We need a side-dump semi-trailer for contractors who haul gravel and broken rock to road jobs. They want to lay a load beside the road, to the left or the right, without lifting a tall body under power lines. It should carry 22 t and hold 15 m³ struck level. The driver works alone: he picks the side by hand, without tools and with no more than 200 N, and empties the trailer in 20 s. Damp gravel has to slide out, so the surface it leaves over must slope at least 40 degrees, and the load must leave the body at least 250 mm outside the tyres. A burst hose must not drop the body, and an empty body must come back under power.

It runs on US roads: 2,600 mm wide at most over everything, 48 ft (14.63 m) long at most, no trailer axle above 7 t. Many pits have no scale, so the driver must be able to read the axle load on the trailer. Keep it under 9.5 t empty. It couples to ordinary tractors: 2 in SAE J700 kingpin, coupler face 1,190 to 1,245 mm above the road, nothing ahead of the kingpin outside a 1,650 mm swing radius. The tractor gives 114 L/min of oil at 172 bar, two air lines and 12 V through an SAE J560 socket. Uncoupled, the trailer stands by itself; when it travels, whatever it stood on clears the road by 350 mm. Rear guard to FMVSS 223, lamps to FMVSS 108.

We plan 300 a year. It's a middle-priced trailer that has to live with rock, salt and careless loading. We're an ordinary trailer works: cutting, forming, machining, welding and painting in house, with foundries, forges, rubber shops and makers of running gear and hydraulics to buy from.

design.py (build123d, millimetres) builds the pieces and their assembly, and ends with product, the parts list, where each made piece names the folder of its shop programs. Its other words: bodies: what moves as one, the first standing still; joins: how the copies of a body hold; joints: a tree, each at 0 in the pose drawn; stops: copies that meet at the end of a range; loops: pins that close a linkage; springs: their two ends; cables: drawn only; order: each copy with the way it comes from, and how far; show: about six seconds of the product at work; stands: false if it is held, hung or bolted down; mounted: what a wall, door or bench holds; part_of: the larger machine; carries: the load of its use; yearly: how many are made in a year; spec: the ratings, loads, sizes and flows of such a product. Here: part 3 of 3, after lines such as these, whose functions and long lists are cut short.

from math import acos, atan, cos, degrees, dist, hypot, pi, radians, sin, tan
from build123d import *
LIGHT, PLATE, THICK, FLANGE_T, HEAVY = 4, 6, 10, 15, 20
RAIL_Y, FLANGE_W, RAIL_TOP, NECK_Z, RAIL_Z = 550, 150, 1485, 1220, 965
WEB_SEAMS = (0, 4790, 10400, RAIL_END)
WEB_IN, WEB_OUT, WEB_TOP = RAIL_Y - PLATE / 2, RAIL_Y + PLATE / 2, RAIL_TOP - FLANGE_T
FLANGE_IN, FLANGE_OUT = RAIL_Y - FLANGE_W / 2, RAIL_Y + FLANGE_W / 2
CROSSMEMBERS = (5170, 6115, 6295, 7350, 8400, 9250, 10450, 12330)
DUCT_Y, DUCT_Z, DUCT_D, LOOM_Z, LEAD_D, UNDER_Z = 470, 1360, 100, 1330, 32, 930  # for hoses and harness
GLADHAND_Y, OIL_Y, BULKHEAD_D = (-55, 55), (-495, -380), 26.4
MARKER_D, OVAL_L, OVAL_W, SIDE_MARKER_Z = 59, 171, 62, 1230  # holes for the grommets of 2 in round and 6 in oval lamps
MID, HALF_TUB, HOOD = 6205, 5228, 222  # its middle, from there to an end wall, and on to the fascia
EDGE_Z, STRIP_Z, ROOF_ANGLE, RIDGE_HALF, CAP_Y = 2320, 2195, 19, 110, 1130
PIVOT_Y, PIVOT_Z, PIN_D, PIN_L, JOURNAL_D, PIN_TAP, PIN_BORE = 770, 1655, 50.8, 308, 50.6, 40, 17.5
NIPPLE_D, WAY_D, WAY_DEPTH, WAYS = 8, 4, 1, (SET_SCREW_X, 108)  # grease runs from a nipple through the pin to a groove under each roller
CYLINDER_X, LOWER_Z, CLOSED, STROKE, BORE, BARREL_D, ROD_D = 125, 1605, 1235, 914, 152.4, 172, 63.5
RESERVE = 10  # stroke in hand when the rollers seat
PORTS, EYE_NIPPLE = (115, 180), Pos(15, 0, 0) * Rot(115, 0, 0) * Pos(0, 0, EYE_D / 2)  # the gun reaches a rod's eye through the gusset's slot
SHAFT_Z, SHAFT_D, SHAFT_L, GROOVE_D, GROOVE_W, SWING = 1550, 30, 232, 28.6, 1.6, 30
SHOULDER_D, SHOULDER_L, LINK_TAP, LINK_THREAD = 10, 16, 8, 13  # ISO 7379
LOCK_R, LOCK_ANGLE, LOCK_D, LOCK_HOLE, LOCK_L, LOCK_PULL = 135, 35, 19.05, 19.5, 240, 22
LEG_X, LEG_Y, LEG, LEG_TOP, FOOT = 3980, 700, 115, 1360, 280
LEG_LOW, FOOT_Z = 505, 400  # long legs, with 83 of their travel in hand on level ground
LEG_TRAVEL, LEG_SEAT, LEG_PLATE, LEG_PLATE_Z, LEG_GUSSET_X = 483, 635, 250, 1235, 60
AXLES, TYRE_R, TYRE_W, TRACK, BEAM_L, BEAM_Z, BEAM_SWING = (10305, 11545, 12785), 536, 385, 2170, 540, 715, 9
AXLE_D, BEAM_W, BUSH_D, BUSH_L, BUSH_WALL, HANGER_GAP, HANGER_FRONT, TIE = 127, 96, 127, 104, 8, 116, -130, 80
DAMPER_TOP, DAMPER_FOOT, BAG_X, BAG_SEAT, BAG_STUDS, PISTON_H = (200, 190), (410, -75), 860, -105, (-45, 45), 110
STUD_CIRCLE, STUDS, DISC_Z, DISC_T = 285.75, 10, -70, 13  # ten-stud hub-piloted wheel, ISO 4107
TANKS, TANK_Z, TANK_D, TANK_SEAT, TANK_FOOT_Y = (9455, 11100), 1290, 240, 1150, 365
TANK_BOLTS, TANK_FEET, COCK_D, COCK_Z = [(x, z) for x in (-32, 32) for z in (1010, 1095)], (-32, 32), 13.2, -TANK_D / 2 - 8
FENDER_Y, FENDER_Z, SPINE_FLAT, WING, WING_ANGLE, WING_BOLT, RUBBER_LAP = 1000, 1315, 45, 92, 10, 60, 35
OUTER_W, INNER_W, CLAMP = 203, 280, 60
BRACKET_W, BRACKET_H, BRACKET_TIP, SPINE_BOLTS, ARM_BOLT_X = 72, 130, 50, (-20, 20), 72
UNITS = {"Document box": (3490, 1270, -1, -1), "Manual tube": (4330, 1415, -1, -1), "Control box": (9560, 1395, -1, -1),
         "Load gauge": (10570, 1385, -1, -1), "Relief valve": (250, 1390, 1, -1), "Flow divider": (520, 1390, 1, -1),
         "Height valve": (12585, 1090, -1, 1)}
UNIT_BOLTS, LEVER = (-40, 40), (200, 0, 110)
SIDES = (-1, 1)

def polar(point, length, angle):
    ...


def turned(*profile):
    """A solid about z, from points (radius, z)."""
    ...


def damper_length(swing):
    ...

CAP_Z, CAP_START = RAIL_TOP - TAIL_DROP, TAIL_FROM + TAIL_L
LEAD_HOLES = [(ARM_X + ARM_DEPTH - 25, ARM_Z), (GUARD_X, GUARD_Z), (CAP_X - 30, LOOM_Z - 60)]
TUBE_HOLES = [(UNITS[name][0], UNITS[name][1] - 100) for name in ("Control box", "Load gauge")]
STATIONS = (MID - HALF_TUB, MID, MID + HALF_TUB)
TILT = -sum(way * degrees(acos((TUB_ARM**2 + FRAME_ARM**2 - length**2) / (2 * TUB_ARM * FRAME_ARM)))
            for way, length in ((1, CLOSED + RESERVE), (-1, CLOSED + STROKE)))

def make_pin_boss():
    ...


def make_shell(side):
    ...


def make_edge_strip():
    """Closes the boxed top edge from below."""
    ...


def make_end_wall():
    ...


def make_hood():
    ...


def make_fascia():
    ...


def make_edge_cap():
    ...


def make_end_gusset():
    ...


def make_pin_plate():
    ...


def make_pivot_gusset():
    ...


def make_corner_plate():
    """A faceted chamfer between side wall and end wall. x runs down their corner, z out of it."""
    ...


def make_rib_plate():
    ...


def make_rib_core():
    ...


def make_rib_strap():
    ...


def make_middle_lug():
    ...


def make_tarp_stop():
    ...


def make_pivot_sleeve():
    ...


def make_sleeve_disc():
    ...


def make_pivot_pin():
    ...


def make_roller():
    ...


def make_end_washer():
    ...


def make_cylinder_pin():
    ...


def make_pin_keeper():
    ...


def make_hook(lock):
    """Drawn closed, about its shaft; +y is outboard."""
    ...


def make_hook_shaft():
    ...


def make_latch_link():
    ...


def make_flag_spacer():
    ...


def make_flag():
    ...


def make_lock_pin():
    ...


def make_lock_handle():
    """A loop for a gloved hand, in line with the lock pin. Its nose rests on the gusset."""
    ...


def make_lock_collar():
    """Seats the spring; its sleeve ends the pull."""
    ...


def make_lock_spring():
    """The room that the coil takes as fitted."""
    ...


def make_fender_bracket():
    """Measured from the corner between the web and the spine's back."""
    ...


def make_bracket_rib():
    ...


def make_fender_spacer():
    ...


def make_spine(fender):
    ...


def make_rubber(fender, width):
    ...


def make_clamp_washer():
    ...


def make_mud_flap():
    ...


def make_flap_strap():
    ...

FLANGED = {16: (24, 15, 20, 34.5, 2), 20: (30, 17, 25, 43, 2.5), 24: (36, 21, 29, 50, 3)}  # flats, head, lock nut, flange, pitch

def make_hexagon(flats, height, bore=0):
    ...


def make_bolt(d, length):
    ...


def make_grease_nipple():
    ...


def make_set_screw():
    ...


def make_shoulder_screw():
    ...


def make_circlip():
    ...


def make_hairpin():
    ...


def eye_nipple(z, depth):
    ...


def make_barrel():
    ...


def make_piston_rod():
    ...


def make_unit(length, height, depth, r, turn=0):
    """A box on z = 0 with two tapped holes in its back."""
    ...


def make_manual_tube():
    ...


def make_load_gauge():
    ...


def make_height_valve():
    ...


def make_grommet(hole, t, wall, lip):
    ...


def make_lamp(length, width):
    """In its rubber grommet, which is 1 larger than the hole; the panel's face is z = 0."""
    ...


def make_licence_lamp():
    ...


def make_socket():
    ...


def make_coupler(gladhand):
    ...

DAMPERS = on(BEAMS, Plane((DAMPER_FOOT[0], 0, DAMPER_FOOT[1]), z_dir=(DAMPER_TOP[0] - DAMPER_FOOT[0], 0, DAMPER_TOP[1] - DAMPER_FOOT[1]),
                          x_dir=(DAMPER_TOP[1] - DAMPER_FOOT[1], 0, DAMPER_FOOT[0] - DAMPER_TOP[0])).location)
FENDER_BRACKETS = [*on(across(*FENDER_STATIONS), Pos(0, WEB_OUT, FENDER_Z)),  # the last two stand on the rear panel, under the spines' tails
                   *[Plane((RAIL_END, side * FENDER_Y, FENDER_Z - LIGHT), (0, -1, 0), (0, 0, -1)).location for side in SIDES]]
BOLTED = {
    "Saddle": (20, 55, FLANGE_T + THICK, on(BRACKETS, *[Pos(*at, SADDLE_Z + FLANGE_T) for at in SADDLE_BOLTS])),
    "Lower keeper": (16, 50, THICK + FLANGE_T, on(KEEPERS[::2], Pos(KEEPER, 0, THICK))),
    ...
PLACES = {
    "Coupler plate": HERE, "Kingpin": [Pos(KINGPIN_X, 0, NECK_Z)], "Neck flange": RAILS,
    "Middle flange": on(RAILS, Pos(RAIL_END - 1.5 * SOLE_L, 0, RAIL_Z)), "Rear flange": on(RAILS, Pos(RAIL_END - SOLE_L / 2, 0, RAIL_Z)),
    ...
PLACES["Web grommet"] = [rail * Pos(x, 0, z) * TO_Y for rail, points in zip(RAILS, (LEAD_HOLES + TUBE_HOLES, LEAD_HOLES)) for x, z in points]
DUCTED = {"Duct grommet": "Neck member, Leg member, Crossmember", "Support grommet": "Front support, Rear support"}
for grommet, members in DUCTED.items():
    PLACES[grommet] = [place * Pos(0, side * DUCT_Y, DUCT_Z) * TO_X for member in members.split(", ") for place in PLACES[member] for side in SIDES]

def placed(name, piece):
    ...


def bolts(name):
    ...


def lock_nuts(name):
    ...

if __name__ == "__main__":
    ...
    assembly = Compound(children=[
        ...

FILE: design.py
        *placed("Left shell", make_shell(-1)),  # Left shell
        *placed("Edge strip", make_edge_strip()),  # Edge strip
        *placed("End wall", make_end_wall()),  # End wall
        *placed("Hood", make_hood()),  # Hood

        *placed("Fascia", make_fascia()),  # Fascia
        *placed("Pin plate", make_pin_plate()),  # Pin plate
        *placed("Upper boss", make_pin_boss()),  # Upper boss
        *placed("Edge cap", make_edge_cap()),  # Edge cap
        *placed("End gusset", make_end_gusset()),  # End gusset
        *placed("Pivot gusset", make_pivot_gusset()),  # Pivot gusset
        *placed("Corner plate", make_corner_plate()),  # Corner plate
        *placed("Rib plate", make_rib_plate()),  # Rib plate
        *placed("Rib core", make_rib_core()),  # Rib core
        *placed("Rib strap", make_rib_strap()),  # Rib strap
        *placed("Middle lug", make_middle_lug()),  # Middle lug
        *placed("Tarp stop", make_tarp_stop()),  # Tarp stop
        *placed("Pivot sleeve", make_pivot_sleeve()),  # Pivot sleeve
        *placed("Sleeve disc", make_sleeve_disc()),  # Sleeve disc
        *placed("Pivot pin", make_pivot_pin()),  # Pivot pin
        *placed("Set screw with thread lock", make_set_screw()),  # Set screw with thread lock
        *placed("Roller", make_roller()),  # Roller
        *placed("End washer", make_end_washer()),  # End washer
        *placed("Pivot bolt with thread lock", make_bolt(20, 40)),  # Pivot bolt with thread lock
        *placed("Pivot nipple", make_grease_nipple()),  # Pivot nipple
        *placed("Cylinder barrel", make_barrel()),  # Cylinder barrel
        *placed("Piston rod", make_piston_rod()),  # Piston rod
        *placed("Eye nipple", make_grease_nipple()),  # Eye nipple
        *placed("Cylinder pin", make_cylinder_pin()),  # Cylinder pin
        *placed("Pin keeper", make_pin_keeper()),  # Pin keeper
        *placed("Lock hook", make_hook(True)),  # Lock hook
        *placed("Plain hook", make_hook(False)),  # Plain hook
        *placed("Hook shaft", make_hook_shaft()),  # Hook shaft
        *placed("Circlip", make_circlip()),  # Circlip
        *placed("Latch link", make_latch_link()),  # Latch link
        *placed("Link screw", make_shoulder_screw()),  # Link screw
        *placed("Flag spacer", make_flag_spacer()),  # Flag spacer
        *placed("Flag", make_flag()),  # Flag
        *placed("Flag bolt with thread lock", make_bolt(16, 130)),  # Flag bolt with thread lock
        *placed("Lock pin", make_lock_pin()),  # Lock pin
        *placed("Lock handle", make_lock_handle()),  # Lock handle
        *placed("Lock spring", make_lock_spring()),  # Lock spring
        *placed("Lock collar", make_lock_collar()),  # Lock collar
        *placed("Hairpin", make_hairpin()),  # Hairpin
        *placed("Fender bracket", make_fender_bracket()),  # Fender bracket
        *placed("Bracket rib", make_bracket_rib()),  # Bracket rib
        *placed("Fender spacer", make_fender_spacer()),  # Fender spacer
        *placed("Front spine", make_spine("Front")),  # Front spine
        *placed("Rear spine", make_spine("Rear")),  # Rear spine
        *placed("Front outer rubber", make_rubber("Front", OUTER_W)),  # Front outer rubber
        *placed("Front inner rubber", make_rubber("Front", INNER_W)),  # Front inner rubber
        *placed("Rear outer rubber", make_rubber("Rear", OUTER_W)),  # Rear outer rubber
        *placed("Rear inner rubber", make_rubber("Rear", INNER_W)),  # Rear inner rubber
        *placed("Clamp washer", make_clamp_washer()),  # Clamp washer
        *placed("Mud flap", make_mud_flap()),  # Mud flap
        *placed("Flap strap", make_flap_strap()),  # Flap strap
        *placed("Document box", make_unit(150, 150, 40, 10, 45)),  # Document box
        *placed("Manual tube", make_manual_tube()),  # Manual tube
        *placed("Control box", make_unit(380, 110, 90, 10)),  # Control box
        *placed("Load gauge", make_load_gauge()),  # Load gauge
        *placed("Relief valve", make_unit(130, 80, 60, 5)),  # Relief valve
        *placed("Flow divider", make_unit(120, 110, 60, 5)),  # Flow divider
        *placed("Height valve", make_height_valve()),  # Height valve
        *placed("Web grommet", make_grommet(LEAD_D, PLATE, 3, 2.5)),  # Web grommet
        *placed("Duct grommet", make_grommet(DUCT_D, PLATE, 5, 5)),  # Duct grommet
        *placed("Support grommet", make_grommet(DUCT_D, FLANGE_T, 5, 5)),  # Support grommet
        *placed("Unit bolt with thread lock", make_bolt(8, 20)),  # Unit bolt with thread lock
        *placed("Amber marker", make_lamp(MARKER_D, MARKER_D)),  # Amber marker
        *placed("Red marker", make_lamp(MARKER_D, MARKER_D)),  # Red marker
        *placed("Turn lamp", make_lamp(OVAL_L, OVAL_W)),  # Turn lamp
        *placed("Tail lamp", make_lamp(OVAL_L, OVAL_W)),  # Tail lamp
        *placed("Licence lamp", make_licence_lamp()),  # Licence lamp
        *placed("Socket", make_socket()),  # Socket
        *placed("Gladhand", make_coupler(True)),  # Gladhand
        *placed("Oil coupler", make_coupler(False)),  # Oil coupler
        *placed("Dust plug", turned((0, 0), (8, 0), (25, -25), (25, -35), (0, -35))),  # Dust plug
        *placed("Bulkhead nut", make_hexagon(32, 5.5, BULKHEAD_D)),  # Bulkhead nut
        *bolts("Saddle"),  # Saddle bolt
        *lock_nuts("Saddle"),  # Saddle nut
        *bolts("Lower keeper"),  # Lower keeper bolt
        *lock_nuts("Lower keeper"),  # Lower keeper nut
        *bolts("Upper keeper"),  # Upper keeper bolt
        *lock_nuts("Upper keeper"),  # Upper keeper nut
        *bolts("Leg"),  # Leg bolt
        *lock_nuts("Leg"),  # Leg nut
        *bolts("Brace"),  # Brace bolt
        *lock_nuts("Brace"),  # Brace nut
        *bolts("Shaft"),  # Shaft bolt
        *lock_nuts("Shaft"),  # Shaft nut
        *bolts("Crank"),  # Crank bolt
        *lock_nuts("Crank"),  # Crank nut
        *bolts("Beam"),  # Beam bolt
        *lock_nuts("Beam"),  # Beam nut
        *bolts("Upper damper"),  # Upper damper bolt
        *lock_nuts("Upper damper"),  # Upper damper nut
        *bolts("Lower damper"),  # Lower damper bolt
        *lock_nuts("Lower damper"),  # Lower damper nut
        *bolts("Tank bracket"),  # Tank bracket bolt
        *lock_nuts("Tank bracket"),  # Tank bracket nut
        *bolts("Fender bracket"),  # Fender bracket bolt
        *lock_nuts("Fender bracket"),  # Fender bracket nut
        *bolts("Spine"),  # Spine bolt
        *lock_nuts("Spine"),  # Spine nut
        *bolts("Arm"),  # Arm bolt
        *lock_nuts("Arm"),  # Arm nut
        *bolts("Rubber"),  # Rubber bolt
        *lock_nuts("Rubber"),  # Rubber nut
        *bolts("Flap"),  # Flap bolt
        *lock_nuts("Flap"),  # Flap nut
        *bolts("Socket"),  # Socket bolt
        *lock_nuts("Socket"),  # Socket nut
    ])


def named(names, i=0, n=1):
    """The copies of pieces, or the i-th of n equal shares of each."""
    return [f"{name}-{k + 1}" for name in names.split(", ") for k in range(i * len(PLACES[name]) // n, (i + 1) * len(PLACES[name]) // n)]


def place_of(copy):
    name, _, number = copy.rpartition("-")
    return PLACES[name][int(number) - 1]


def nearest(names, point):
    return sorted(named(names), key=lambda copy: (place_of(copy).position - Vector(point)).length)


def web_at(copy):
    x, y, _ = place_of(copy).position
    return named(WEBS)[2 * sum(x > seam for seam in WEB_SEAMS[1:-1]) + (y > 0)]


def join(names, *others, how="weld", count=1):
    """Each copy is joined to the nearest of each set of others."""
    return [[copy, mate, how] for copy in named(names) for other in others for mate in nearest(other, place_of(copy).position)[:count]]


def put(names, *moves):
    """Steps for copies. Their way out from their place is given in their own coordinates."""
    steps = {}
    for copy in named(names) if isinstance(names, str) else names:
        turn = Location((0, 0, 0), place_of(copy).orientation)
        path = tuple(tuple(round(v, 2) + 0.0 for v in (turn * Pos(move)).position) for move in moves or [(0, 0, 300)])
        steps.setdefault(path, []).append(copy)
    return [{"put": copies, "path": path} for path, copies in steps.items()]


def in_turn(names, *moves):
    return [step for copy in named(names) for step in put([copy], *moves)]


def aside(first, moves, *steps, share=(0, 1)):
    """A group on the bench for each copy of the first piece; the other copies go to the nearest."""
    return [entry for base in named(first, *share) for entry in (
        {"group": f"{base} group", "steps": [s for names, *way in steps for s in put([c for c in named(names) if nearest(first, place_of(c).position)[0] == base], *way)]},
        {**put([base], *moves)[0], "put": [f"@{base} group"]})]


def fasten(name, *further):
    _, length, grip, _ = BOLTED[name]
    return put(f"{name} bolt", (0, 0, length + 2)) + put(f"{name} nut", (0, 0, length - grip + 2), *further)


def fender_brackets(*pairs):
    count = len(FENDER_BRACKETS) // 2
    return [step for i in pairs for step in (
        *aside("Fender bracket", [(0, 150, 0)], ("Fender bracket",), ("Bracket rib",), share=(i, count)),
        *put(named("Fender bracket bolt", i, count), (0, 0, 35)), *put(named("Fender bracket nut", i, count), (0, 0, 95), (0, 700, 0)))]


def cable(d, finish, *points):
    """Points are (place, direction), and a body if it isn't the frame."""
    return {"d": d, "finish": finish, "through": [[body[0] if body else "frame", list(point), list(way)] for point, way, *body in points]}


def duct(y, z, end, start=STATIONS[0] - CYLINDER_X - 150):
    return [((start, y, z), ALONG), ((end, y, z), ALONG)]


def oil(start, way, i, k):
    """A hose from a valve to port k of cylinder i."""
    port = (at("Cylinder barrel", i, BARREL_D / 2 + 36, 0, PORTS[k]), (-SIDES[i], 0, 0), f"{ENDS_NAMED[i]} barrel")
    run = duct(DUCT_Y + 15 * SIDES[k], DUCT_Z + 18, STATIONS[-1] + 300) if i else []
    return cable(28, "black rubber", (start, way), *run, ((port[0][0] + SIDES[i] * 130, 220, 1600 + 50 * k), (0, -0.7, 0.7)), port)


def leads(lamp, *colours):
    """A white earth core, and one core for each of a lamp's functions, from the socket to its back."""
    place = place_of(lamp)
    x, y, z = place.position
    side = 1 if y >= 0 else -1
    hole = min(LEAD_HOLES, key=lambda p: abs(p[0] - x))
    for colour, offset in zip(("white", *colours), (-4, 4, 0)):
        run = duct(side * DUCT_Y + offset, LOOM_Z, hole[0] - 200) if x > MID else []
        through = [((hole[0] + offset, side * out, hole[1]), (0, side, 0)) for out in (WEB_IN - 30, WEB_OUT + 15) if abs(y) > RAIL_Y]
        if x > CAP_START and abs(y) > FENDER_Y - BRACKET_W:  # over or under the fender's last bracket
            through.append(((hole[0] + offset, side * (FENDER_Y - BRACKET_W / 2), FENDER_Z + (10 if z > FENDER_Z else -BRACKET_H - 25)), (0, side, 0)))
        back = ((place * Pos(offset, 0, -25)).position, place.z_axis.direction)
        source = [(at("Socket", 0, offset, 0, -45), ALONG), *run]
        if colour == "orange":  # the warning lamp is switched by the brake valve
            source = [(at("Brake valve", 0, -55, -20, 90), UP), *duct(-DUCT_Y, LOOM_Z + 10, hole[0] - 200, STATIONS[-1] - 30)]
        yield cable(3, f"{colour} plastic", *source, *through, back)


def tube(*points):
    return cable(10, "yellow plastic", *points)


def to_unit(name, k, dx):
    """From inside the rail, through its grommet, to the underside of a unit on the web."""
    x, z = TUBE_HOLES[k]
    return [((x + dx, 40 - WEB_IN, z), IN), ((x + dx, -WEB_OUT - 10, z), IN), (at(name, 0, 6 * dx, (-55, -65)[k], 30), UP)]


def backward(points):
    return [(point, tuple(-v for v in way)) for point, way in reversed(points)]


def brake_hose(i, side, port):
    """From the brake valve to the service (0) or the spring (1) side of a chamber."""
    x, y, way = AXLES[i] - 230 - 100 * port, side * (190 + 40 * port), 1 if i == 2 else -1
    start = at("Brake valve", 0, 55, side * (12 + 24 * port), 30 + 30 * i)
    under = [((*point, UNDER_Z), (way, 0, 0)) for point in ((start[0] + way * 150, y / 3), (x - way * 250, y)) if i != 1]
    return cable(20, "black rubber", (start, DOWN), *under, ((x, side * 230, TYRE_R + 95), DOWN, f"axle {i + 1}"))


def sensor_lead(side):
    """From the brake valve, over a beam, to a wheel-speed sensor of the middle axle."""
    x, z = AXLES[1] + 110, TYRE_R + 190
    return cable(5, "black rubber", (at("Brake valve", 0, 55, side * 48, 105), DOWN), ((AXLES[1] - 180, side * 100, UNDER_Z - 100), DOWN),
                 *[((x, side * y, z), (0, side, 0), "axle 2") for y in (FLANGE_IN - 100, FLANGE_OUT)], ((x, side * (TRACK / 2 + DISC_Z - 285), TYRE_R + 140), (0, side, 0), "axle 2"))


def bag_tube(i):
    """From the height valve to the cap of an air spring."""
    side, (x, *_) = SIDES[i % 2], at("Bag cap", i)
    way = 1 if x > UNITS["Height valve"][0] else -1
    run = [((along, side * (340 + 6 * i), UNDER_Z), (way, 0, 0)) for along in (UNITS["Height valve"][0] + way * 150, x - way * 200)]
    return tube((at("Height valve", 0, 10 * i - 25, 35, 100), DOWN), *run, (at("Bag cap", i, 0, -side * 100, 0), DOWN))


def made(material, finish, names):
    return {name: {"folder": name.lower().replace(" ", "_"), "material": material, "finish": finish} for name in names.split(", ")}


def bought(unit, material, finish, grams, *threads):
    """Threads are (male, diameter, pitch, from, to)."""
    return {"bought": unit, "material": material, "finish": finish, "grams": grams,
            "threads": [dict(zip(("male", "d", "pitch", "from", "to"), thread)) for thread in threads]}


def through_bolt(name, d, length):
    """What is ordered for a through bolt and its nut. Those that carry the trailer are flanged, with plain shanks and full nuts."""
    if d not in FLANGED:
        return {f"{name} {part}": {"bought": size, "finish": "zinc flake"} for part, size in (("bolt", f"ISO4017 M{d}x{length}"), ("nut", f"ISO7040 M{d}"))}
    *_, height, _, pitch = FLANGED[d]
    thread = 2 * d + (6 if length <= 125 else 12)
    return {f"{name} bolt": bought(f"hex flange bolt M{d} x {length}, class 10.9", "steel", "zinc flake", round(d**2 * (length + 2 * d) / 160), (True, d, pitch, (0, 0, thread - length), (0, 0, -length))),
            f"{name} nut": bought(f"all-metal flange lock nut M{d}, class 10", "steel", "zinc flake", round(d**3 / 85), (False, d, pitch, (0, 0, 0), (0, 0, height)))}


def hinge(name, carrier, at, axis, **more):
    return {"name": name, "type": "hinge", "on": carrier, "moves": name, "at": list(at), "axis": axis, **more}


def slide(name, carrier, at, axis, travel, **more):
    return {**hinge(name, carrier, at, list(axis), **more), "type": "slide", "range": [0, travel]}


def at(name, i=0, *offset):
    return list((PLACES[name][i] * Pos(*offset)).position)


UP, DOWN, ALONG, BACK, OUT, IN = (0, 0, 1), (0, 0, -1), (1, 0, 0), (-1, 0, 0), (0, 1, 0), (0, -1, 0)
S355, WEAR, GREY, WHITE, BLACK, ZINC = "structural steel S355", "wear steel 450 HB", "grey paint", "light grey paint", "black paint", "zinc steel"
CYLINDER = "hydraulic cylinder 152/63.5 x 914, cross tubes for 38.1 mm pins, drop tube, 250 bar, with double counterbalance valve set to 240 bar"
GEAR = "two-speed landing gear, 483 travel, 25 t lift, self-locking"  # gears and screws lie inside the unit
AXLE = "trailer axle 11 t with hubs, drums, cam brakes, spring chambers, ABS tone rings and sensors"
WHEEL = "tyre 385/65 R22.5 on steel wheel 22.5 x 11.75"
DAMPER, BAG = "trailer damper with eye sleeves for M20", "rolling-lobe air spring 280, 35 kN at 6 bar"
UNIT_TAPS = [(False, 8, 1.25, (x, 0, 0), (x, 0, 18)) for x in UNIT_BOLTS]
BULKHEAD, NIPPLE = [(True, BULKHEAD_D, 1.814, (0, 0, 0), (0, 0, -length)) for length in (35, 18)]
STUD_AT = [polar((0, 0), STUD_CIRCLE / 2, 360 / STUDS * i) for i in range(STUDS)]

TUB_PLATES = "Edge strip, Hood, Fascia, Pin plate, Edge cap, End gusset, Pivot gusset, Rib plate, Rib core, Rib strap, Middle lug, Tarp stop, Pivot sleeve, Sleeve disc"
TUB_SKIN = "Right shell, Left shell, End wall, Corner plate"
BEAM_PLATES = "Beam side, Beam cap, Axle wrap, Beam floor, Beam top, Spring seat, Bush sleeve"
WEBS, SOLES = "Front web, Middle web, Rear web", "Neck flange, Middle flange, Rear flange"
LAMPS = "Amber marker, Red marker, Turn lamp, Tail lamp, Licence lamp"
CORES = 4 * ["black"] + ["orange"] + 2 * ["brown"] + 5 * ["black"] + ["black yellow", "black green", "brown yellow", "brown red", "brown red", "brown green", "brown"]  # by lamp
RUBBERS = "Front outer rubber, Front inner rubber, Rear outer rubber, Rear inner rubber"
FASTENERS = {
    "Set screw with thread lock": "ISO4026 M16x20", "Flag bolt with thread lock": "ISO4017 M16x130", "Bag nut": "ISO7040 M12", "Bag bolt with thread lock": "ISO4017 M12x30",
    "Pivot bolt with thread lock": "ISO4017 M20x40", "Tank bolt with thread lock": "ISO4017 M12x30", "Unit bolt with thread lock": "ISO4017 M8x20"}
ENDS_NAMED = ("front", "rear")
LATCHES, CORNERS = list(enumerate(ENDS_NAMED)), list(enumerate(f"{n} {side}" for n in (1, 2, 3) for side in ("left", "right")))
QUARTERS = {(-1, -1): "Right shell-1", (1, 1): "Right shell-2", (-1, 1): "Left shell-1", (1, -1): "Left shell-2"}  # by end and side
PAYLOAD, OIL_BAR = 245000, 172
LEFT_ROLLERS = [roller for roller in named("Roller") if place_of(roller).position.Y < 0]
UNLOCKED, OVER = {f"{end} lock": LOCK_PULL for end in ENDS_NAMED}, {f"{end} latch": SWING for end in ENDS_NAMED}

product = {
    "name": "Side dump semi-trailer",
    "yearly": 300,
    "stands": False, "part_of": "tractor-trailer", "mounted": ["Coupler plate-1"],  # the fifth wheel holds the nose
    "pieces": {
        **made(S355, GREY, f"Coupler plate, {SOLES}, {WEBS}, Top flange, Tail flange, Bolster, Neck member, Crossmember, Diagonal, Front support, "
               "Rear support, Nose plate, Nose deck, Rear panel, Rear cap, Short gusset, Long gusset, Shelf, Bumper post, Bumper, Lamp arm, Arm end, "
               "Lamp guard, Tie hook, Leg bracket, Leg gusset, Leg member, Front tab, Rear tab, Front brace, Rear brace, Cross shaft, "
               "Hanger plate, Cam guide, Hanger front, Hanger tie, Tank bracket, Saddle base, Saddle cheek, Saddle rib, Latch link, Fender bracket, Bracket rib, Front spine, Rear spine, Flap strap"),
        **made(S355, BLACK, BEAM_PLATES),
        **made(WEAR, WHITE, TUB_SKIN), **made(S355, WHITE, TUB_PLATES),
        **{f"{name} boss": {"folder": "pin_boss", "material": S355, "finish": finish} for name, finish in (("Lower", GREY), ("Upper", WHITE))},
        **made(S355, ZINC, "Brace sleeve, Fender spacer, Alignment cam, End washer, Pin keeper, Hook shaft, Flag spacer, Lock pin, Lock handle, Lock collar, Clamp washer, Lock hook, Plain hook"),
        **made("steel C45", ZINC, "Pivot pin"), **made("alloy steel 42CrMo4", ZINC, "Cylinder pin"),
        **made("phosphor bronze", "bronze", "Roller"), **made(S355, "orange paint", "Flag"),
        **made("stainless steel 304", "stainless steel", "Lock spring"),

        **made("rubber EPDM", "black rubber", RUBBERS + ", Mud flap"),
        "Kingpin": bought("weld-in kingpin 2 in, SAE J700", "steel", "steel", 5400),
        "Cylinder barrel": bought(CYLINDER, "steel", GREY, 74000, (False, NIPPLE_D, 1, eye_nipple(0, 0), eye_nipple(0, 10))),
        "Piston rod": bought(CYLINDER, "steel, hard chromed", "chrome", 42000, (False, NIPPLE_D, 1, eye_nipple(CLOSED, 0), eye_nipple(CLOSED, 10))),
        **{f"{name} nipple": bought("grease nipple M8x1, DIN 71412 A, straight", "zinc steel", ZINC, 4.4, (True, NIPPLE_D, 1, (0, 0, -5.5), (0, 0, 0))) for name in ("Pivot", "Eye")},
        "Gear leg": bought(GEAR, "steel", BLACK, 30000), "Plain leg": bought(GEAR, "steel", BLACK, 22000), "Leg foot": bought(GEAR, "steel", BLACK, 20000),
        "Leg shaft": bought(GEAR, "steel", ZINC, 1700), "Crank shaft": bought(GEAR, "steel", ZINC, 800), "Crank hanger": bought(GEAR, "steel", BLACK, 220),
        "Crank": bought("folding crank for landing gear", "steel", ZINC, 2700),
        "Axle": bought(AXLE, "steel", BLACK, 170000),
        "Hub": bought(AXLE, "cast iron", BLACK, 70000, *[(True, 22, 1.5, (*p, 5), (*p, 50)) for p in STUD_AT]),
        "Wheel": bought(WHEEL, "steel", "white paint", 42000), "Tyre": bought(WHEEL, "rubber", "black rubber", 72000),
        "Wheel nut": bought("flanged wheel nut M22 x 1.5", "steel", ZINC, 150, (False, 22, 1.5, (0, 0, 0), (0, 0, 27))),
        "Beam bush": bought("suspension pivot bush 119 x 115 for a 111 bore, steel core for M24", "rubber", "black rubber", 3000),
        "Wear washer": bought("wear washer for a pivot bush, 150 x 60.5 x 5, UHMW-PE", "HDPE", "white plastic", 70),
        "Damper tube": bought(DAMPER, "steel", BLACK, 2500), "Damper rod": bought(DAMPER, "steel", BLACK, 1500),
        "Air spring": bought(BAG, "rubber", "black rubber", 3500), "Bag piston": bought(BAG, "steel", BLACK, 4000, (False, 12, 1.75, (0, 0, 0), (0, 0, 26))),
        "Bag cap": bought(BAG, "steel", ZINC, 2000, *[(True, 12, 1.75, (0, y, 0), (0, y, 35)) for y in BAG_STUDS]),
        "Air tank": bought("air tank 35 L, 10 bar, SAE J10", "steel", BLACK, 18000, (False, BULKHEAD_D, 1.814, (TANK_D / 2 + 25, 0, 0), (TANK_D / 2 + 3, 0, 0)),
                           (False, COCK_D, 1.337, (0, 0, COCK_Z), (0, 0, COCK_Z + 14)),
                           *[(False, 12, 1.75, (x, side * TANK_FOOT_Y, TANK_SEAT - TANK_Z), (x, side * TANK_FOOT_Y, TANK_SEAT - TANK_Z + 30)) for x in TANK_FEET for side in SIDES]),
        "Drain cock": bought("air tank drain cock, 1/4 in nipple", "zinc steel", ZINC, 45, (True, COCK_D, 1.337, (0, 0, 0), (0, 0, -10))),
        "Brake valve": bought("trailer brake relay valve with spring-brake section and 12 V ABS, 3/4 in nipple", "aluminium", "aluminium", 2000, NIPPLE),
        "Protection valve": bought("pressure protection valve 4.8 bar, 3/4 in nipple", "aluminium", "aluminium", 300, NIPPLE),
        "Height valve": bought("height control valve with 200 mm lever and link", "aluminium", BLACK, 900, *UNIT_TAPS),
        "Web grommet": bought("rubber grommet for a 32 mm hole, 32 x 26, 6 mm panel", "rubber EPDM", "black rubber", 6),
        "Duct grommet": bought("rubber grommet for a 100 mm hole, 100 x 90, 6 mm panel", "rubber EPDM", "black rubber", 45),
        "Support grommet": bought("rubber grommet for a 100 mm hole, 100 x 90, 15 mm panel", "rubber EPDM", "black rubber", 60),
        "Relief valve": bought("double relief valve 114 L/min, 172 bar", "steel", BLACK, 3500, *UNIT_TAPS),
        "Flow divider": bought("flow divider and combiner 50:50, 114 L/min", "steel", BLACK, 5000, *UNIT_TAPS),
        "Document box": bought("registration holder", "aluminium", "aluminium", 400, *UNIT_TAPS),
        "Manual tube": bought("canister for the manual", "HDPE", "black plastic", 500, *UNIT_TAPS),
        "Control box": bought("pneumatic suspension control box", "aluminium", BLACK, 3000, *UNIT_TAPS),
        "Load gauge": bought("axle load gauge with dump valve", "aluminium", BLACK, 1500, *UNIT_TAPS),
        "Amber marker": bought("LED marker lamp 2 in, 12 V 1 W, in rubber grommet", "rubber", "#f0a010 plastic", 80),
        "Red marker": bought("LED marker lamp 2 in, red, 12 V 1 W, in rubber grommet", "rubber", "#c0281e plastic", 80),
        "Turn lamp": bought("LED oval side turn and marker lamp 6 in, 12 V 4 W, in rubber grommet", "rubber", "#f0a010 plastic", 200),
        "Tail lamp": bought("LED oval stop and tail lamp 6 in, 12 V 4 W, in rubber grommet", "rubber", "#c0281e plastic", 200),
        "Licence lamp": bought("LED licence lamp 2 in, hooded, 12 V 1 W, in rubber grommet", "rubber", "clear", 100),
        "Socket": bought("seven-way socket 12 V, SAE J560", "zinc", BLACK, 400),
        "Gladhand": bought("bulkhead gladhand, SAE J318", "aluminium", "aluminium", 350, BULKHEAD),
        "Oil coupler": bought("bulkhead quick coupler 3/4 NPT, ISO 7241", "steel", ZINC, 600, BULKHEAD),
        "Dust plug": bought("gladhand dust plug on a cord", "rubber", "black rubber", 30),
        "Bulkhead nut": bought("hex lock nut G3/4, 32 across flats, 5.5 high", "steel", ZINC, 17, (False, BULKHEAD_D, 1.814, (0, 0, 0), (0, 0, 5.5))),
        "Link screw": bought("shoulder screw 10 x 16, M8, ISO 7379, 12.9, thread lock", "steel", "zinc flake", 24, (True, LINK_TAP, 1.25, (0, 0, 0), (0, 0, -LINK_THREAD))),
        "Circlip": bought("shaft circlip DIN 471 30 x 1.5, groove 28.6 x 1.6", "stainless spring steel", "stainless steel", 3),
        "Hairpin": bought("hairpin cotter clip 4 mm for a 3/4 in pin", "spring steel", ZINC, 18),
        **{name: {"bought": size, "finish": "zinc flake"} for name, size in FASTENERS.items()},
        **{piece: entry for name, (d, length, *_) in BOLTED.items() for piece, entry in through_bolt(name, d, length).items()},
    },
    "bodies": {
        "frame": ["Coupler plate-1"],
        "left rollers": LEFT_ROLLERS,
        "tub": named(f"{TUB_SKIN}, {TUB_PLATES}, Upper boss, Pivot pin, Pivot nipple, Set screw with thread lock, End washer, Pivot bolt with thread lock") + [r for r in named("Roller") if r not in LEFT_ROLLERS]
        + named("Cylinder pin, Pin keeper")[1::2] + named("Upper keeper bolt, Upper keeper nut"),
        **{f"{end} {body}": copies for i, end in LATCHES for body, copies in {
            "barrel": named("Cylinder barrel", i, 2) + named("Eye nipple", 2 * i, 4), "ram": named("Piston rod", i, 2) + named("Eye nipple", 2 * i + 1, 4),
            "link": named("Latch link", i, 2),
            "latch": named("Lock hook, Flag spacer, Flag, Flag bolt with thread lock", i, 2) + named("Hook shaft, Circlip, Link screw", 2 * i, 4),
            "far hook": named("Plain hook", i, 2) + named("Hook shaft, Circlip, Link screw", 2 * i + 1, 4),
            "lock": named("Lock pin, Lock handle, Lock collar, Hairpin", i, 2)}.items()},
        "crank": named("Crank shaft, Crank bolt, Crank nut"), "crank fold": named("Crank"),
        "leg drive": named("Leg shaft, Cross shaft, Shaft bolt, Shaft nut"), "left leg": ["Leg foot-1"], "right leg": ["Leg foot-2"],
        **{f"axle {i + 1}": named(f"Axle, {BEAM_PLATES}, Beam bush, Wear washer, Bag piston, Bag bolt with thread lock, Lower damper bolt, Lower damper nut", i, 3) for i in range(3)},
        **{f"{body} {corner}": named(names, i, 6) for i, corner in CORNERS
           for body, names in (("wheel", "Hub, Wheel, Tyre, Wheel nut"), ("damper", "Damper tube"), ("damper rod", "Damper rod"))},
    },
    "joins": [  # MIG fillet and butt welds. Every edge where two plates of a weldment meet is welded; only the seams that place a piece are listed
        *join("Kingpin, Neck flange, Bolster", "Coupler plate"), *[[*pair, "weld"] for pair in zip(named(WEBS), named(SOLES))], *join(WEBS, "Top flange"),
        *join("Middle web", "Front web", "Rear web"), *join("Middle flange", "Neck flange", "Rear flange"),
        *join("Tail flange", "Top flange", "Rear web"), *[[f"Top flange-{k}", f"Top flange-{k + 2}", "weld"] for k in (1, 2)],
        *join("Bolster, Neck member, Leg member, Crossmember, Front support, Rear support, Nose plate, Rear panel", WEBS, count=2),
        *join("Front support, Rear support", "Top flange", count=2), *join("Front support", "Neck flange", count=2), *join("Rear support", "Rear flange", count=2),
        *join("Diagonal", "Middle flange, Rear flange", count=2), *join("Nose deck", "Top flange", "Nose plate", count=2), *join("Rear cap", "Rear panel"),
        *join("Lower boss", "Front support, Rear support"), *join("Upper boss", "Pin plate, Fascia"),
        *[[gusset, nearest(WEBS, (place_of(gusset) * Pos(0, RAIL_Y, 0)).position)[0], "weld"] for gusset in named("Short gusset, Long gusset")],
        *join("Leg gusset", "Front web"), *[[gusset, f"Leg bracket-{i // 2 + 1}", "weld"] for i, gusset in enumerate(named("Leg gusset"))],
        *[[gusset, f"Shelf-{i // 2 + 1}", "weld"] for i, gusset in enumerate(named("Short gusset, Long gusset"))],
        *[[shelf, nearest("Top flange", (place_of(shelf) * Pos(0, RAIL_Y, 0)).position)[0], "weld"] for shelf in named("Shelf")],
        *[[f"Lamp arm-{k}", f"{other}-{k}", "weld"] for k in (1, 2) for other in ("Front web", "Arm end")], *join("Lamp guard, Tie hook", WEBS),
        *join("Front tab, Rear tab", "Neck flange"), *join("Bumper post, Hanger plate, Hanger front", "Rear flange"),
        *join("Bumper post", "Bumper", "Rear panel"), *join("Hanger plate", "Hanger tie", "Hanger front"), *join("Cam guide", "Hanger plate"),
        *join("Bracket rib", "Fender bracket"), *join("Axle wrap", "Axle"), *[[*pair, "weld"] for pair in zip(named("Beam cap"), named("Beam side"))],
        *[[plate, f"Axle wrap-{i // 2 * 2 + k}", "weld"] for k, name in ((1, "Beam side"), (2, "Beam cap")) for i, plate in enumerate(named(name))],
        *join("Beam side", "Bush sleeve", "Beam floor", "Beam top"), *[[side, f"Spring seat-{i // 2 + 1}", "weld"] for i, side in enumerate(named("Beam side"))],
        *join("Beam bush", "Bush sleeve", how="press"), *join("Saddle cheek, Saddle rib", "Saddle base"), *join("Saddle rib", "Saddle cheek", count=2),
        *[[QUARTERS[a], QUARTERS[b], "weld"] for way in SIDES for a, b in (((way, -1), (way, 1)), ((-1, way), (1, way)))],
        *[[shell, mate, "weld"] for (end, side), shell in QUARTERS.items()
          for other in ("Edge strip", "End wall", "Edge cap", "Pivot gusset", "Corner plate", "Rib plate", "Rib core")
          for mate in nearest(other, (MID + end * HALF_TUB, side * CAP_Y, 0))[:3 if other == "Rib plate" else 1]],
        *[[stop, QUARTERS[end, -1], "weld"] for stop, end in zip(named("Tarp stop"), (-1, 1, 1))],
        *join("Hood", "End wall", "Fascia", "Pin plate"), *join("Edge cap", "Hood"), *join("Corner plate", "End wall"), *join("End gusset", "End wall", "Fascia", "Pin plate"),
        *join("Pivot gusset", "End wall", "Pivot sleeve"), *join("Rib plate", "Rib strap"), *join("Middle lug", "Rib strap", "Pivot sleeve"),
        *join("End wall", "Pivot sleeve", count=2), *join("Sleeve disc", "Pivot sleeve"),
        *join("Pin keeper", "Cylinder pin"), *join("Lock hook, Plain hook", "Hook shaft"), *join("Lock handle", "Lock pin"),
        *join("Circlip", "Hook shaft", how="snap"), *join("Hairpin", "Lock pin", how="clamp"),
        *[[grommet, web_at(grommet), "snap"] for grommet in named("Web grommet")],
        *[[f"{grommet}-{2 * i + k}", member, "snap"] for grommet, members in DUCTED.items() for i, member in enumerate(named(members)) for k in (1, 2)],
        *[[lamp, panel, "press"] for lamp, panel in zip(named(LAMPS), named("Lamp arm, Arm end") + 3 * ["Rear cap-1"] + 5 * ["Rear panel-1"] + named("Lamp guard") + 5 * ["Rear panel-1"])],
    ],
    "joints": [
        {**hinge("tip right", "frame", (STATIONS[0], PIVOT_Y, PIVOT_Z), BACK, range=[0, TILT], after={**UNLOCKED, **OVER, "tip left": 0}), "moves": "left rollers"},
        {**hinge("tip left", "left rollers", (STATIONS[0], -PIVOT_Y, PIVOT_Z), ALONG, range=[0, TILT], after={"tip right": 0}), "moves": "tub"},
        *[joint for i, end in LATCHES for joint in (
            hinge(f"{end} barrel", "frame", at("Cylinder barrel", i), ALONG),
            # Oil, shut in by the counterbalance valves, holds the ram
            slide(f"{end} ram", f"{end} barrel", at("Piston rod", i, 0, 0, 1120), UP, STROKE - RESERVE, after={"tip right": 0}, holds_by=named("Cylinder barrel, Piston rod", i, 2)),
            slide(f"{end} lock", "frame", at("Lock pin", i), (-SIDES[i], 0, 0), LOCK_PULL),
            hinge(f"{end} latch", "frame", at("Lock hook", i), BACK, range=[0, SWING], after={f"{end} lock": LOCK_PULL}, holds_by=named("Lock pin, Lock hook", i, 2)),
            hinge(f"{end} link", f"{end} latch", at("Link screw", 2 * i), ALONG),
            hinge(f"{end} far hook", "frame", at("Plain hook", i), BACK))],
        hinge("crank", "frame", at("Crank"), OUT, after={"crank fold": 90}, holds_by=["Crank shaft-1", "Gear leg-1"]),
        hinge("crank fold", "crank", at("Crank"), BACK, slack=True),
        hinge("leg drive", "frame", at("Cross shaft"), OUT),
        *[slide(f"{side} leg", "frame", at("Leg foot", i, 0, LEG_Y, LEG_LOW + 50), DOWN, LEG_TRAVEL, holds_by=[leg, f"Leg foot-{i + 1}"])
          for i, (side, leg) in enumerate((("left", "Gear leg-1"), ("right", "Plain leg-1")))],
        # The dampers end an axle's drop, and a bumper inside each air spring ends its rise
        *[hinge(f"axle {i + 1}", "frame", at("Beam bush", 2 * i), IN, range=[-BEAM_SWING, BEAM_SWING]) for i in range(3)],
        *[joint for i, corner in CORNERS for joint in (
            hinge(f"wheel {corner}", f"axle {corner[0]}", at("Hub", i), OUT),
            hinge(f"damper {corner}", f"axle {corner[0]}", at("Damper tube", i), OUT),
            {**slide(f"damper rod {corner}", f"damper {corner}", at("Damper rod", i, 0, 0, 180), DAMPERS[i].z_axis.direction, 0),
             "range": [damper_length(way * BEAM_SWING) - damper_length(0) for way in (1, -1)]})],
    ],
    "loops": [
        *[loop for i, end in LATCHES for loop in ({"between": [f"{end} ram", "tub"], "at": at("Piston rod", i, 0, 0, CLOSED), "axis": ALONG},
                                                  {"between": [f"{end} link", f"{end} far hook"], "at": at("Link screw", 2 * i + 1), "axis": ALONG})],
        *[{"between": [f"damper rod {corner}", "frame"], "at": at("Damper rod", i, 0, 0, damper_length(0)), "axis": OUT} for i, corner in CORNERS],
    ],
    "stops": [
        {"joint": "tip left", "at": 0, "between": ["Roller-3", "Saddle cheek-3"]}, {"joint": "tip right", "at": 0, "between": ["Roller-1", "Saddle cheek-1"]},
        *[{"joint": f"tip {side}", "at": TILT, "between": ["Piston rod-1", "Cylinder barrel-1"]} for side in ("left", "right")],
    ],
    "springs": [
        *[{"copy": f"Lock spring-{i + 1}", "from": ["frame", at("Lock spring", i)], "to": [f"{end} lock", at("Lock collar", i)]} for i, end in LATCHES],
        *[{"copy": f"Air spring-{i + 1}", "from": [f"axle {corner[0]}", at("Air spring", i)], "to": ["frame", at("Bag cap", i, 0, 0, -THICK)]} for i, corner in CORNERS],
    ],
    "cables": [
        # Oil, from the tractor's pump and valve: couplers, relief valve, divider, cylinders. Hoses and tubes have end fittings and clips, left out
        *[cable(28, "black rubber", (at("Oil coupler", k, 0, 0, -35), ALONG), (at("Relief valve", 0, -30 * SIDES[k], 0, 60), OUT)) for k in (0, 1)],
        cable(28, "black rubber", (at("Relief valve", 0, 65, 15, 30), ALONG), (at("Flow divider", 0, -60, 15, 30), ALONG)),
        *[oil(at(valve, 0, 40, 22 * SIDES[i], 60), IN, i, k) for i in (0, 1) for k, valve in enumerate(("Flow divider", "Relief valve"))],
        # Brakes: supply and control to the valve, which fills both tanks and feeds both sides of each chamber
        *[cable(12, colour, (at("Gladhand", k, 0, 0, -35), ALONG), *duct(15 * SIDES[k] - DUCT_Y, DUCT_Z + 18, TANKS[1] + 100), (at("Brake valve", 0, 20 * SIDES[k], -55, 60), OUT))
          for k, colour in enumerate(("red plastic", "blue plastic"))],
        cable(16, "black plastic", (at("Air tank", 0, TANK_D / 2, 240, 0), ALONG), ((CROSSMEMBERS[-2], 240, 1200), ALONG), (at("Air tank", 1, -TANK_D / 2, 240, 0), ALONG)),
        *[brake_hose(i, side, port) for i in range(3) for side in SIDES for port in (0, 1)], *[sensor_lead(side) for side in SIDES],
        *[cable(4, "black rubber", (at("Gladhand", k, 0, 0, 20), DOWN), (at("Dust plug", k), DOWN)) for k in (0, 1)],
        # Suspension: protection valve, control box, height valve, springs, gauge
        tube((at("Protection valve", 0, 0, 0, 50), ALONG), ((TANKS[0] + 250, -300, TANK_Z), IN), *to_unit("Control box", 0, -6)),
        tube(*backward(to_unit("Control box", 0, 6)), *duct(-300, UNDER_Z, AXLES[2] - 400, TANKS[0] + 400), (at("Height valve", 0, -55, 0, 100), ALONG)),
        *[bag_tube(i) for i in range(6)], tube((at("Bag cap", 0, 30, 100, 0), UP), *to_unit("Load gauge", 1, 0)),
        cable(8, ZINC, (at("Height valve", 0, *LEVER), DOWN), (at("Axle", 2, 0, LEVER[2] - WEB_IN, AXLE_D / 2), DOWN, "axle 3")),
        # Current, in the colours of SAE J560; switches and fuses are the tractor's. A moulded harness with plugs, drawn core by core
        *[core for lamp, colours in zip(named(LAMPS), CORES) for core in leads(lamp, *colours.split())],
        *[cable(4, f"{colour} plastic", (at("Socket", 0, 0, 8 * k, -45), ALONG), *duct(10 * k - DUCT_Y, LOOM_Z, TANKS[1] + 100),
                (at("Brake valve", 0, -55, 10 * k, 60), DOWN)) for k, colour in enumerate(("white", "red", "blue"), -1)],
    ],
    "order": [  # frame, saddles, axles and tub are painted after their last weld, in a step that isn't listed
        {"put": ["Coupler plate-1"]}, *put("Kingpin"), *in_turn(SOLES), *put("Front web, Rear web"), *put("Middle web", (0, 0, 600)),
        *put("Bolster, Neck member, Leg member, Crossmember, Diagonal", (0, 0, 600)),
        *aside("Front support, Rear support", [(0, 0, 800)], ("Front support, Rear support",), ("Lower boss", (0, 0, -50))),
        *in_turn("Top flange, Tail flange"), *put("Nose plate", (-100, 0, 0)), *put("Nose deck"), *put("Rear panel", (100, 0, 0)), *put("Rear cap", (0, 0, 600)),
        *put("Leg gusset", (200, 0, 0)), *put("Short gusset, Long gusset, Leg bracket, Lamp guard, Tie hook, Lamp arm", (0, 400, 0)), *put("Shelf"), *put("Arm end", (0, 100, 0)),
        *put("Front tab, Rear tab, Hanger plate", (0, 0, -400)), *put("Cam guide", (0, 0, 50)), *put("Hanger front", (300, 0, 0)),
        *put("Hanger tie", (0, 0, -300)), *put("Bumper post", (200, 0, -200)), *put("Bumper", (0, 0, -100)),
        *aside("Saddle base", [(0, 0, 300)], ("Saddle base",), ("Saddle cheek",), ("Saddle rib", (0, -250, 0))), *fasten("Saddle"),
        *aside("Lock collar", [(120, 0, 0)], ("Lock collar",), ("Lock spring", (0, 0, -90))),
        *aside("Lock pin", [(0, 0, -260)], ("Lock pin",), ("Lock handle", (0, 0, -40))), *put("Hairpin", (-120, 0, 0)),
        *put("Socket, Gladhand, Oil coupler", (0, 0, 60)), *fasten("Socket", (0, 0, 500), (0, 200, 0)), *put("Bulkhead nut", (0, 0, 550), (0, 100, 0)),

        *in_turn("Web grommet, Duct grommet, Support grommet", (0, 0, 30)), *in_turn(", ".join(UNITS), (0, 0, 500)), *in_turn("Unit bolt with thread lock", (0, 0, 200)),
        *put("Tank bracket", (0, -100, 0)), *fasten("Tank bracket", (0, 0, 300)),
        *aside("Air tank", [(0, 0, 500)], ("Air tank",), ("Drain cock", (0, 0, 22))), *put("Tank bolt with thread lock", (0, 0, 600)), *put("Protection valve, Brake valve", (0, 0, 22)),
        *aside("Axle", [(0, 0, -500)], ("Axle, Hub",), ("Axle wrap",), ("Beam side",), ("Beam cap", (0, 0, -200)), ("Beam floor", (0, 0, 300)), ("Beam top",), ("Spring seat",),
               ("Bush sleeve", (0, 0, 150)), ("Beam bush", (0, 0, 150)), ("Wear washer", (0, 0, 20)),
               ("Bag piston, Air spring, Bag cap",), ("Bag bolt with thread lock", (0, 0, 100)), ("Damper tube, Damper rod",),
               ("Lower damper bolt", (0, 0, 150)), ("Lower damper nut", (0, 0, 50))),
        *put("Alignment cam", (0, 0, 50)), *fasten("Beam"), *fasten("Upper damper"), *[step for k in (0, 1) for step in put(named("Bag nut")[k::2], (0, 0, 25), (0, 150 * SIDES[k], 0))],
        *put("Wheel, Tyre", (0, 0, 500)), *put("Wheel nut"),

        *put(["Gear leg-1", "Leg foot-1", "Leg shaft-1", "Crank shaft-1", "Crank hanger-1"], (0, 400, 0)), *put("Cross shaft", (0, 0, 1300)),
        *put(["Plain leg-1", "Leg foot-2", "Leg shaft-2"], (0, 400, 0)), *put("Leg bolt", (0, 0, 52)),
        *[step for i in range(4) for step in put(named("Leg nut", i, 4), (0, 0, 30), (70 * SIDES[i % 2], 0, 0), (0, 0, -150))], *fasten("Shaft"), *put("Crank", (0, -30, 0), (0, 0, 50), (-300, 0, 0)), *fasten("Crank"),
        *[step for i, brace in enumerate(named("Front brace, Rear brace")) for step in (
            {"group": f"{brace} group", "steps": [{"put": [brace]}, *put(named("Brace sleeve", i, 4), (60, 0, 0))]},
            {"put": [f"@{brace} group"], "from": (SIDES[i // 2], 0, -1), "travel": 300})], *fasten("Brace"),
        *fender_brackets(1, 2, 3, 4, 5), *put("Cylinder barrel, Piston rod"), *put("Eye nipple", (0, 0, 100)),
        {"group": "tub", "steps": [
            *in_turn("Right shell, Left shell", (0, 0, 1100)), *in_turn("Edge strip", (0, 0, -100)), *put("End wall", (300, 0, 0)), *put("Corner plate"),
            *put("Rib core", (0, 0, -800)), *put("Rib plate", (0, 0, -800)), *put("Rib strap", (0, 0, -800)), *put("Middle lug", (0, 0, -200)), *put("Tarp stop", (0, 100, 0)),
            *put("End gusset", (300, 0, 0)), *put("Hood"),
            *aside("Pin plate, Fascia", [(300, 0, 0)], ("Pin plate, Fascia",), ("Upper boss", (0, 0, -50))), *put("Edge cap", (0, 200, 0)),
            *put("Pivot sleeve", (0, 0, 200)), *put("Pivot gusset", (-300, 0, 0)), *put("Sleeve disc", (0, 0, 50)), *put("Pivot pin", (0, 0, 320)),
            *put("Set screw with thread lock, Pivot nipple"), *put("Roller", (0, 0, 90)), *put("End washer", (0, 0, 20)), *put("Pivot bolt with thread lock", (0, 0, 45))]},
        {"put": ["@tub"], "from": UP, "travel": 1600},
        *aside("Pin keeper", [(0, 0, 260)], ("Pin keeper",), ("Cylinder pin", (0, 0, -50))), *fasten("Lower keeper", (0, 900, 0)), *fasten("Upper keeper", (50, 0, 0), (0, 900, 0)),
        *[step for i, way in enumerate(SIDES) for hook, k in ((f"Lock hook-{i + 1}", 1), (f"Plain hook-{i + 1}", 2)) for step in (
            {"group": f"{hook} group", "steps": [{"put": [hook]}, *put([f"Hook shaft-{2 * i + k}"], (0, 0, -50))]}, {"put": [f"@{hook} group"], "from": (way, 0, 0), "travel": 260})],
        *put("Circlip", (0, 0, -20)), *put("Latch link", (1700, 0, 0)), *put("Link screw", (0, 0, 35)), *put("Flag spacer"), *put("Flag"), *put("Flag bolt with thread lock"),
        *fender_brackets(0),  # these stand in the way of the front hooks
        *aside("Front spine, Rear spine", [(0, 0, -120)], ("Front spine, Rear spine",), (RUBBERS, (0, 100, 0)), ("Rubber bolt",), ("Clamp washer",), ("Rubber nut",)),
        *fender_brackets(6), *put("Spine bolt", (0, 0, 35), (0, 400, 0)), *put("Spine nut", (0, 0, 25)), *put("Fender spacer", (0, 300, 0)), *fasten("Arm", (100, 0, 0)),
        *put("Mud flap", (0, 0, 50)), *put("Flap strap", (0, 0, 50)), *fasten("Flap"), *put(LAMPS, (0, 0, 60)), *put("Dust plug", (-100, 0, 0)),
    ],
    "carries": [{"on": named("Right shell, Left shell"), "newtons": PAYLOAD}],
    "spec": {
        "size": [14160, 2588, 2950], "grams": 8.3e6, "volts": 12,
        "loads": [*[{"in": copy, "bar": OIL_BAR} for copy in named("Cylinder barrel")], *[{"in": copy, "bar": 9} for copy in named("Air tank")]],
        "work": [{"drive": f"{end} ram", "by": "fluid", "out": "tip left", "travel": 95, "newtons": PAYLOAD / 2 * PIVOT_Y, "rated": OIL_BAR / 10 * pi * BORE**2 / 4}
                 for end in ENDS_NAMED],
    },
    "show": [{"light": True, "seconds": 0.3}, *[{"move": {"tip left": 0, "tip right": 0, **move}, "seconds": seconds} for move, seconds in (
        ({"tip left": TILT}, 1.7), ({}, 1.1), (UNLOCKED, 0.2), (OVER, 0.4), (dict.fromkeys(UNLOCKED, 0), 0.2), ({"tip right": TILT}, 1.7), ({}, 1.1))]],
}
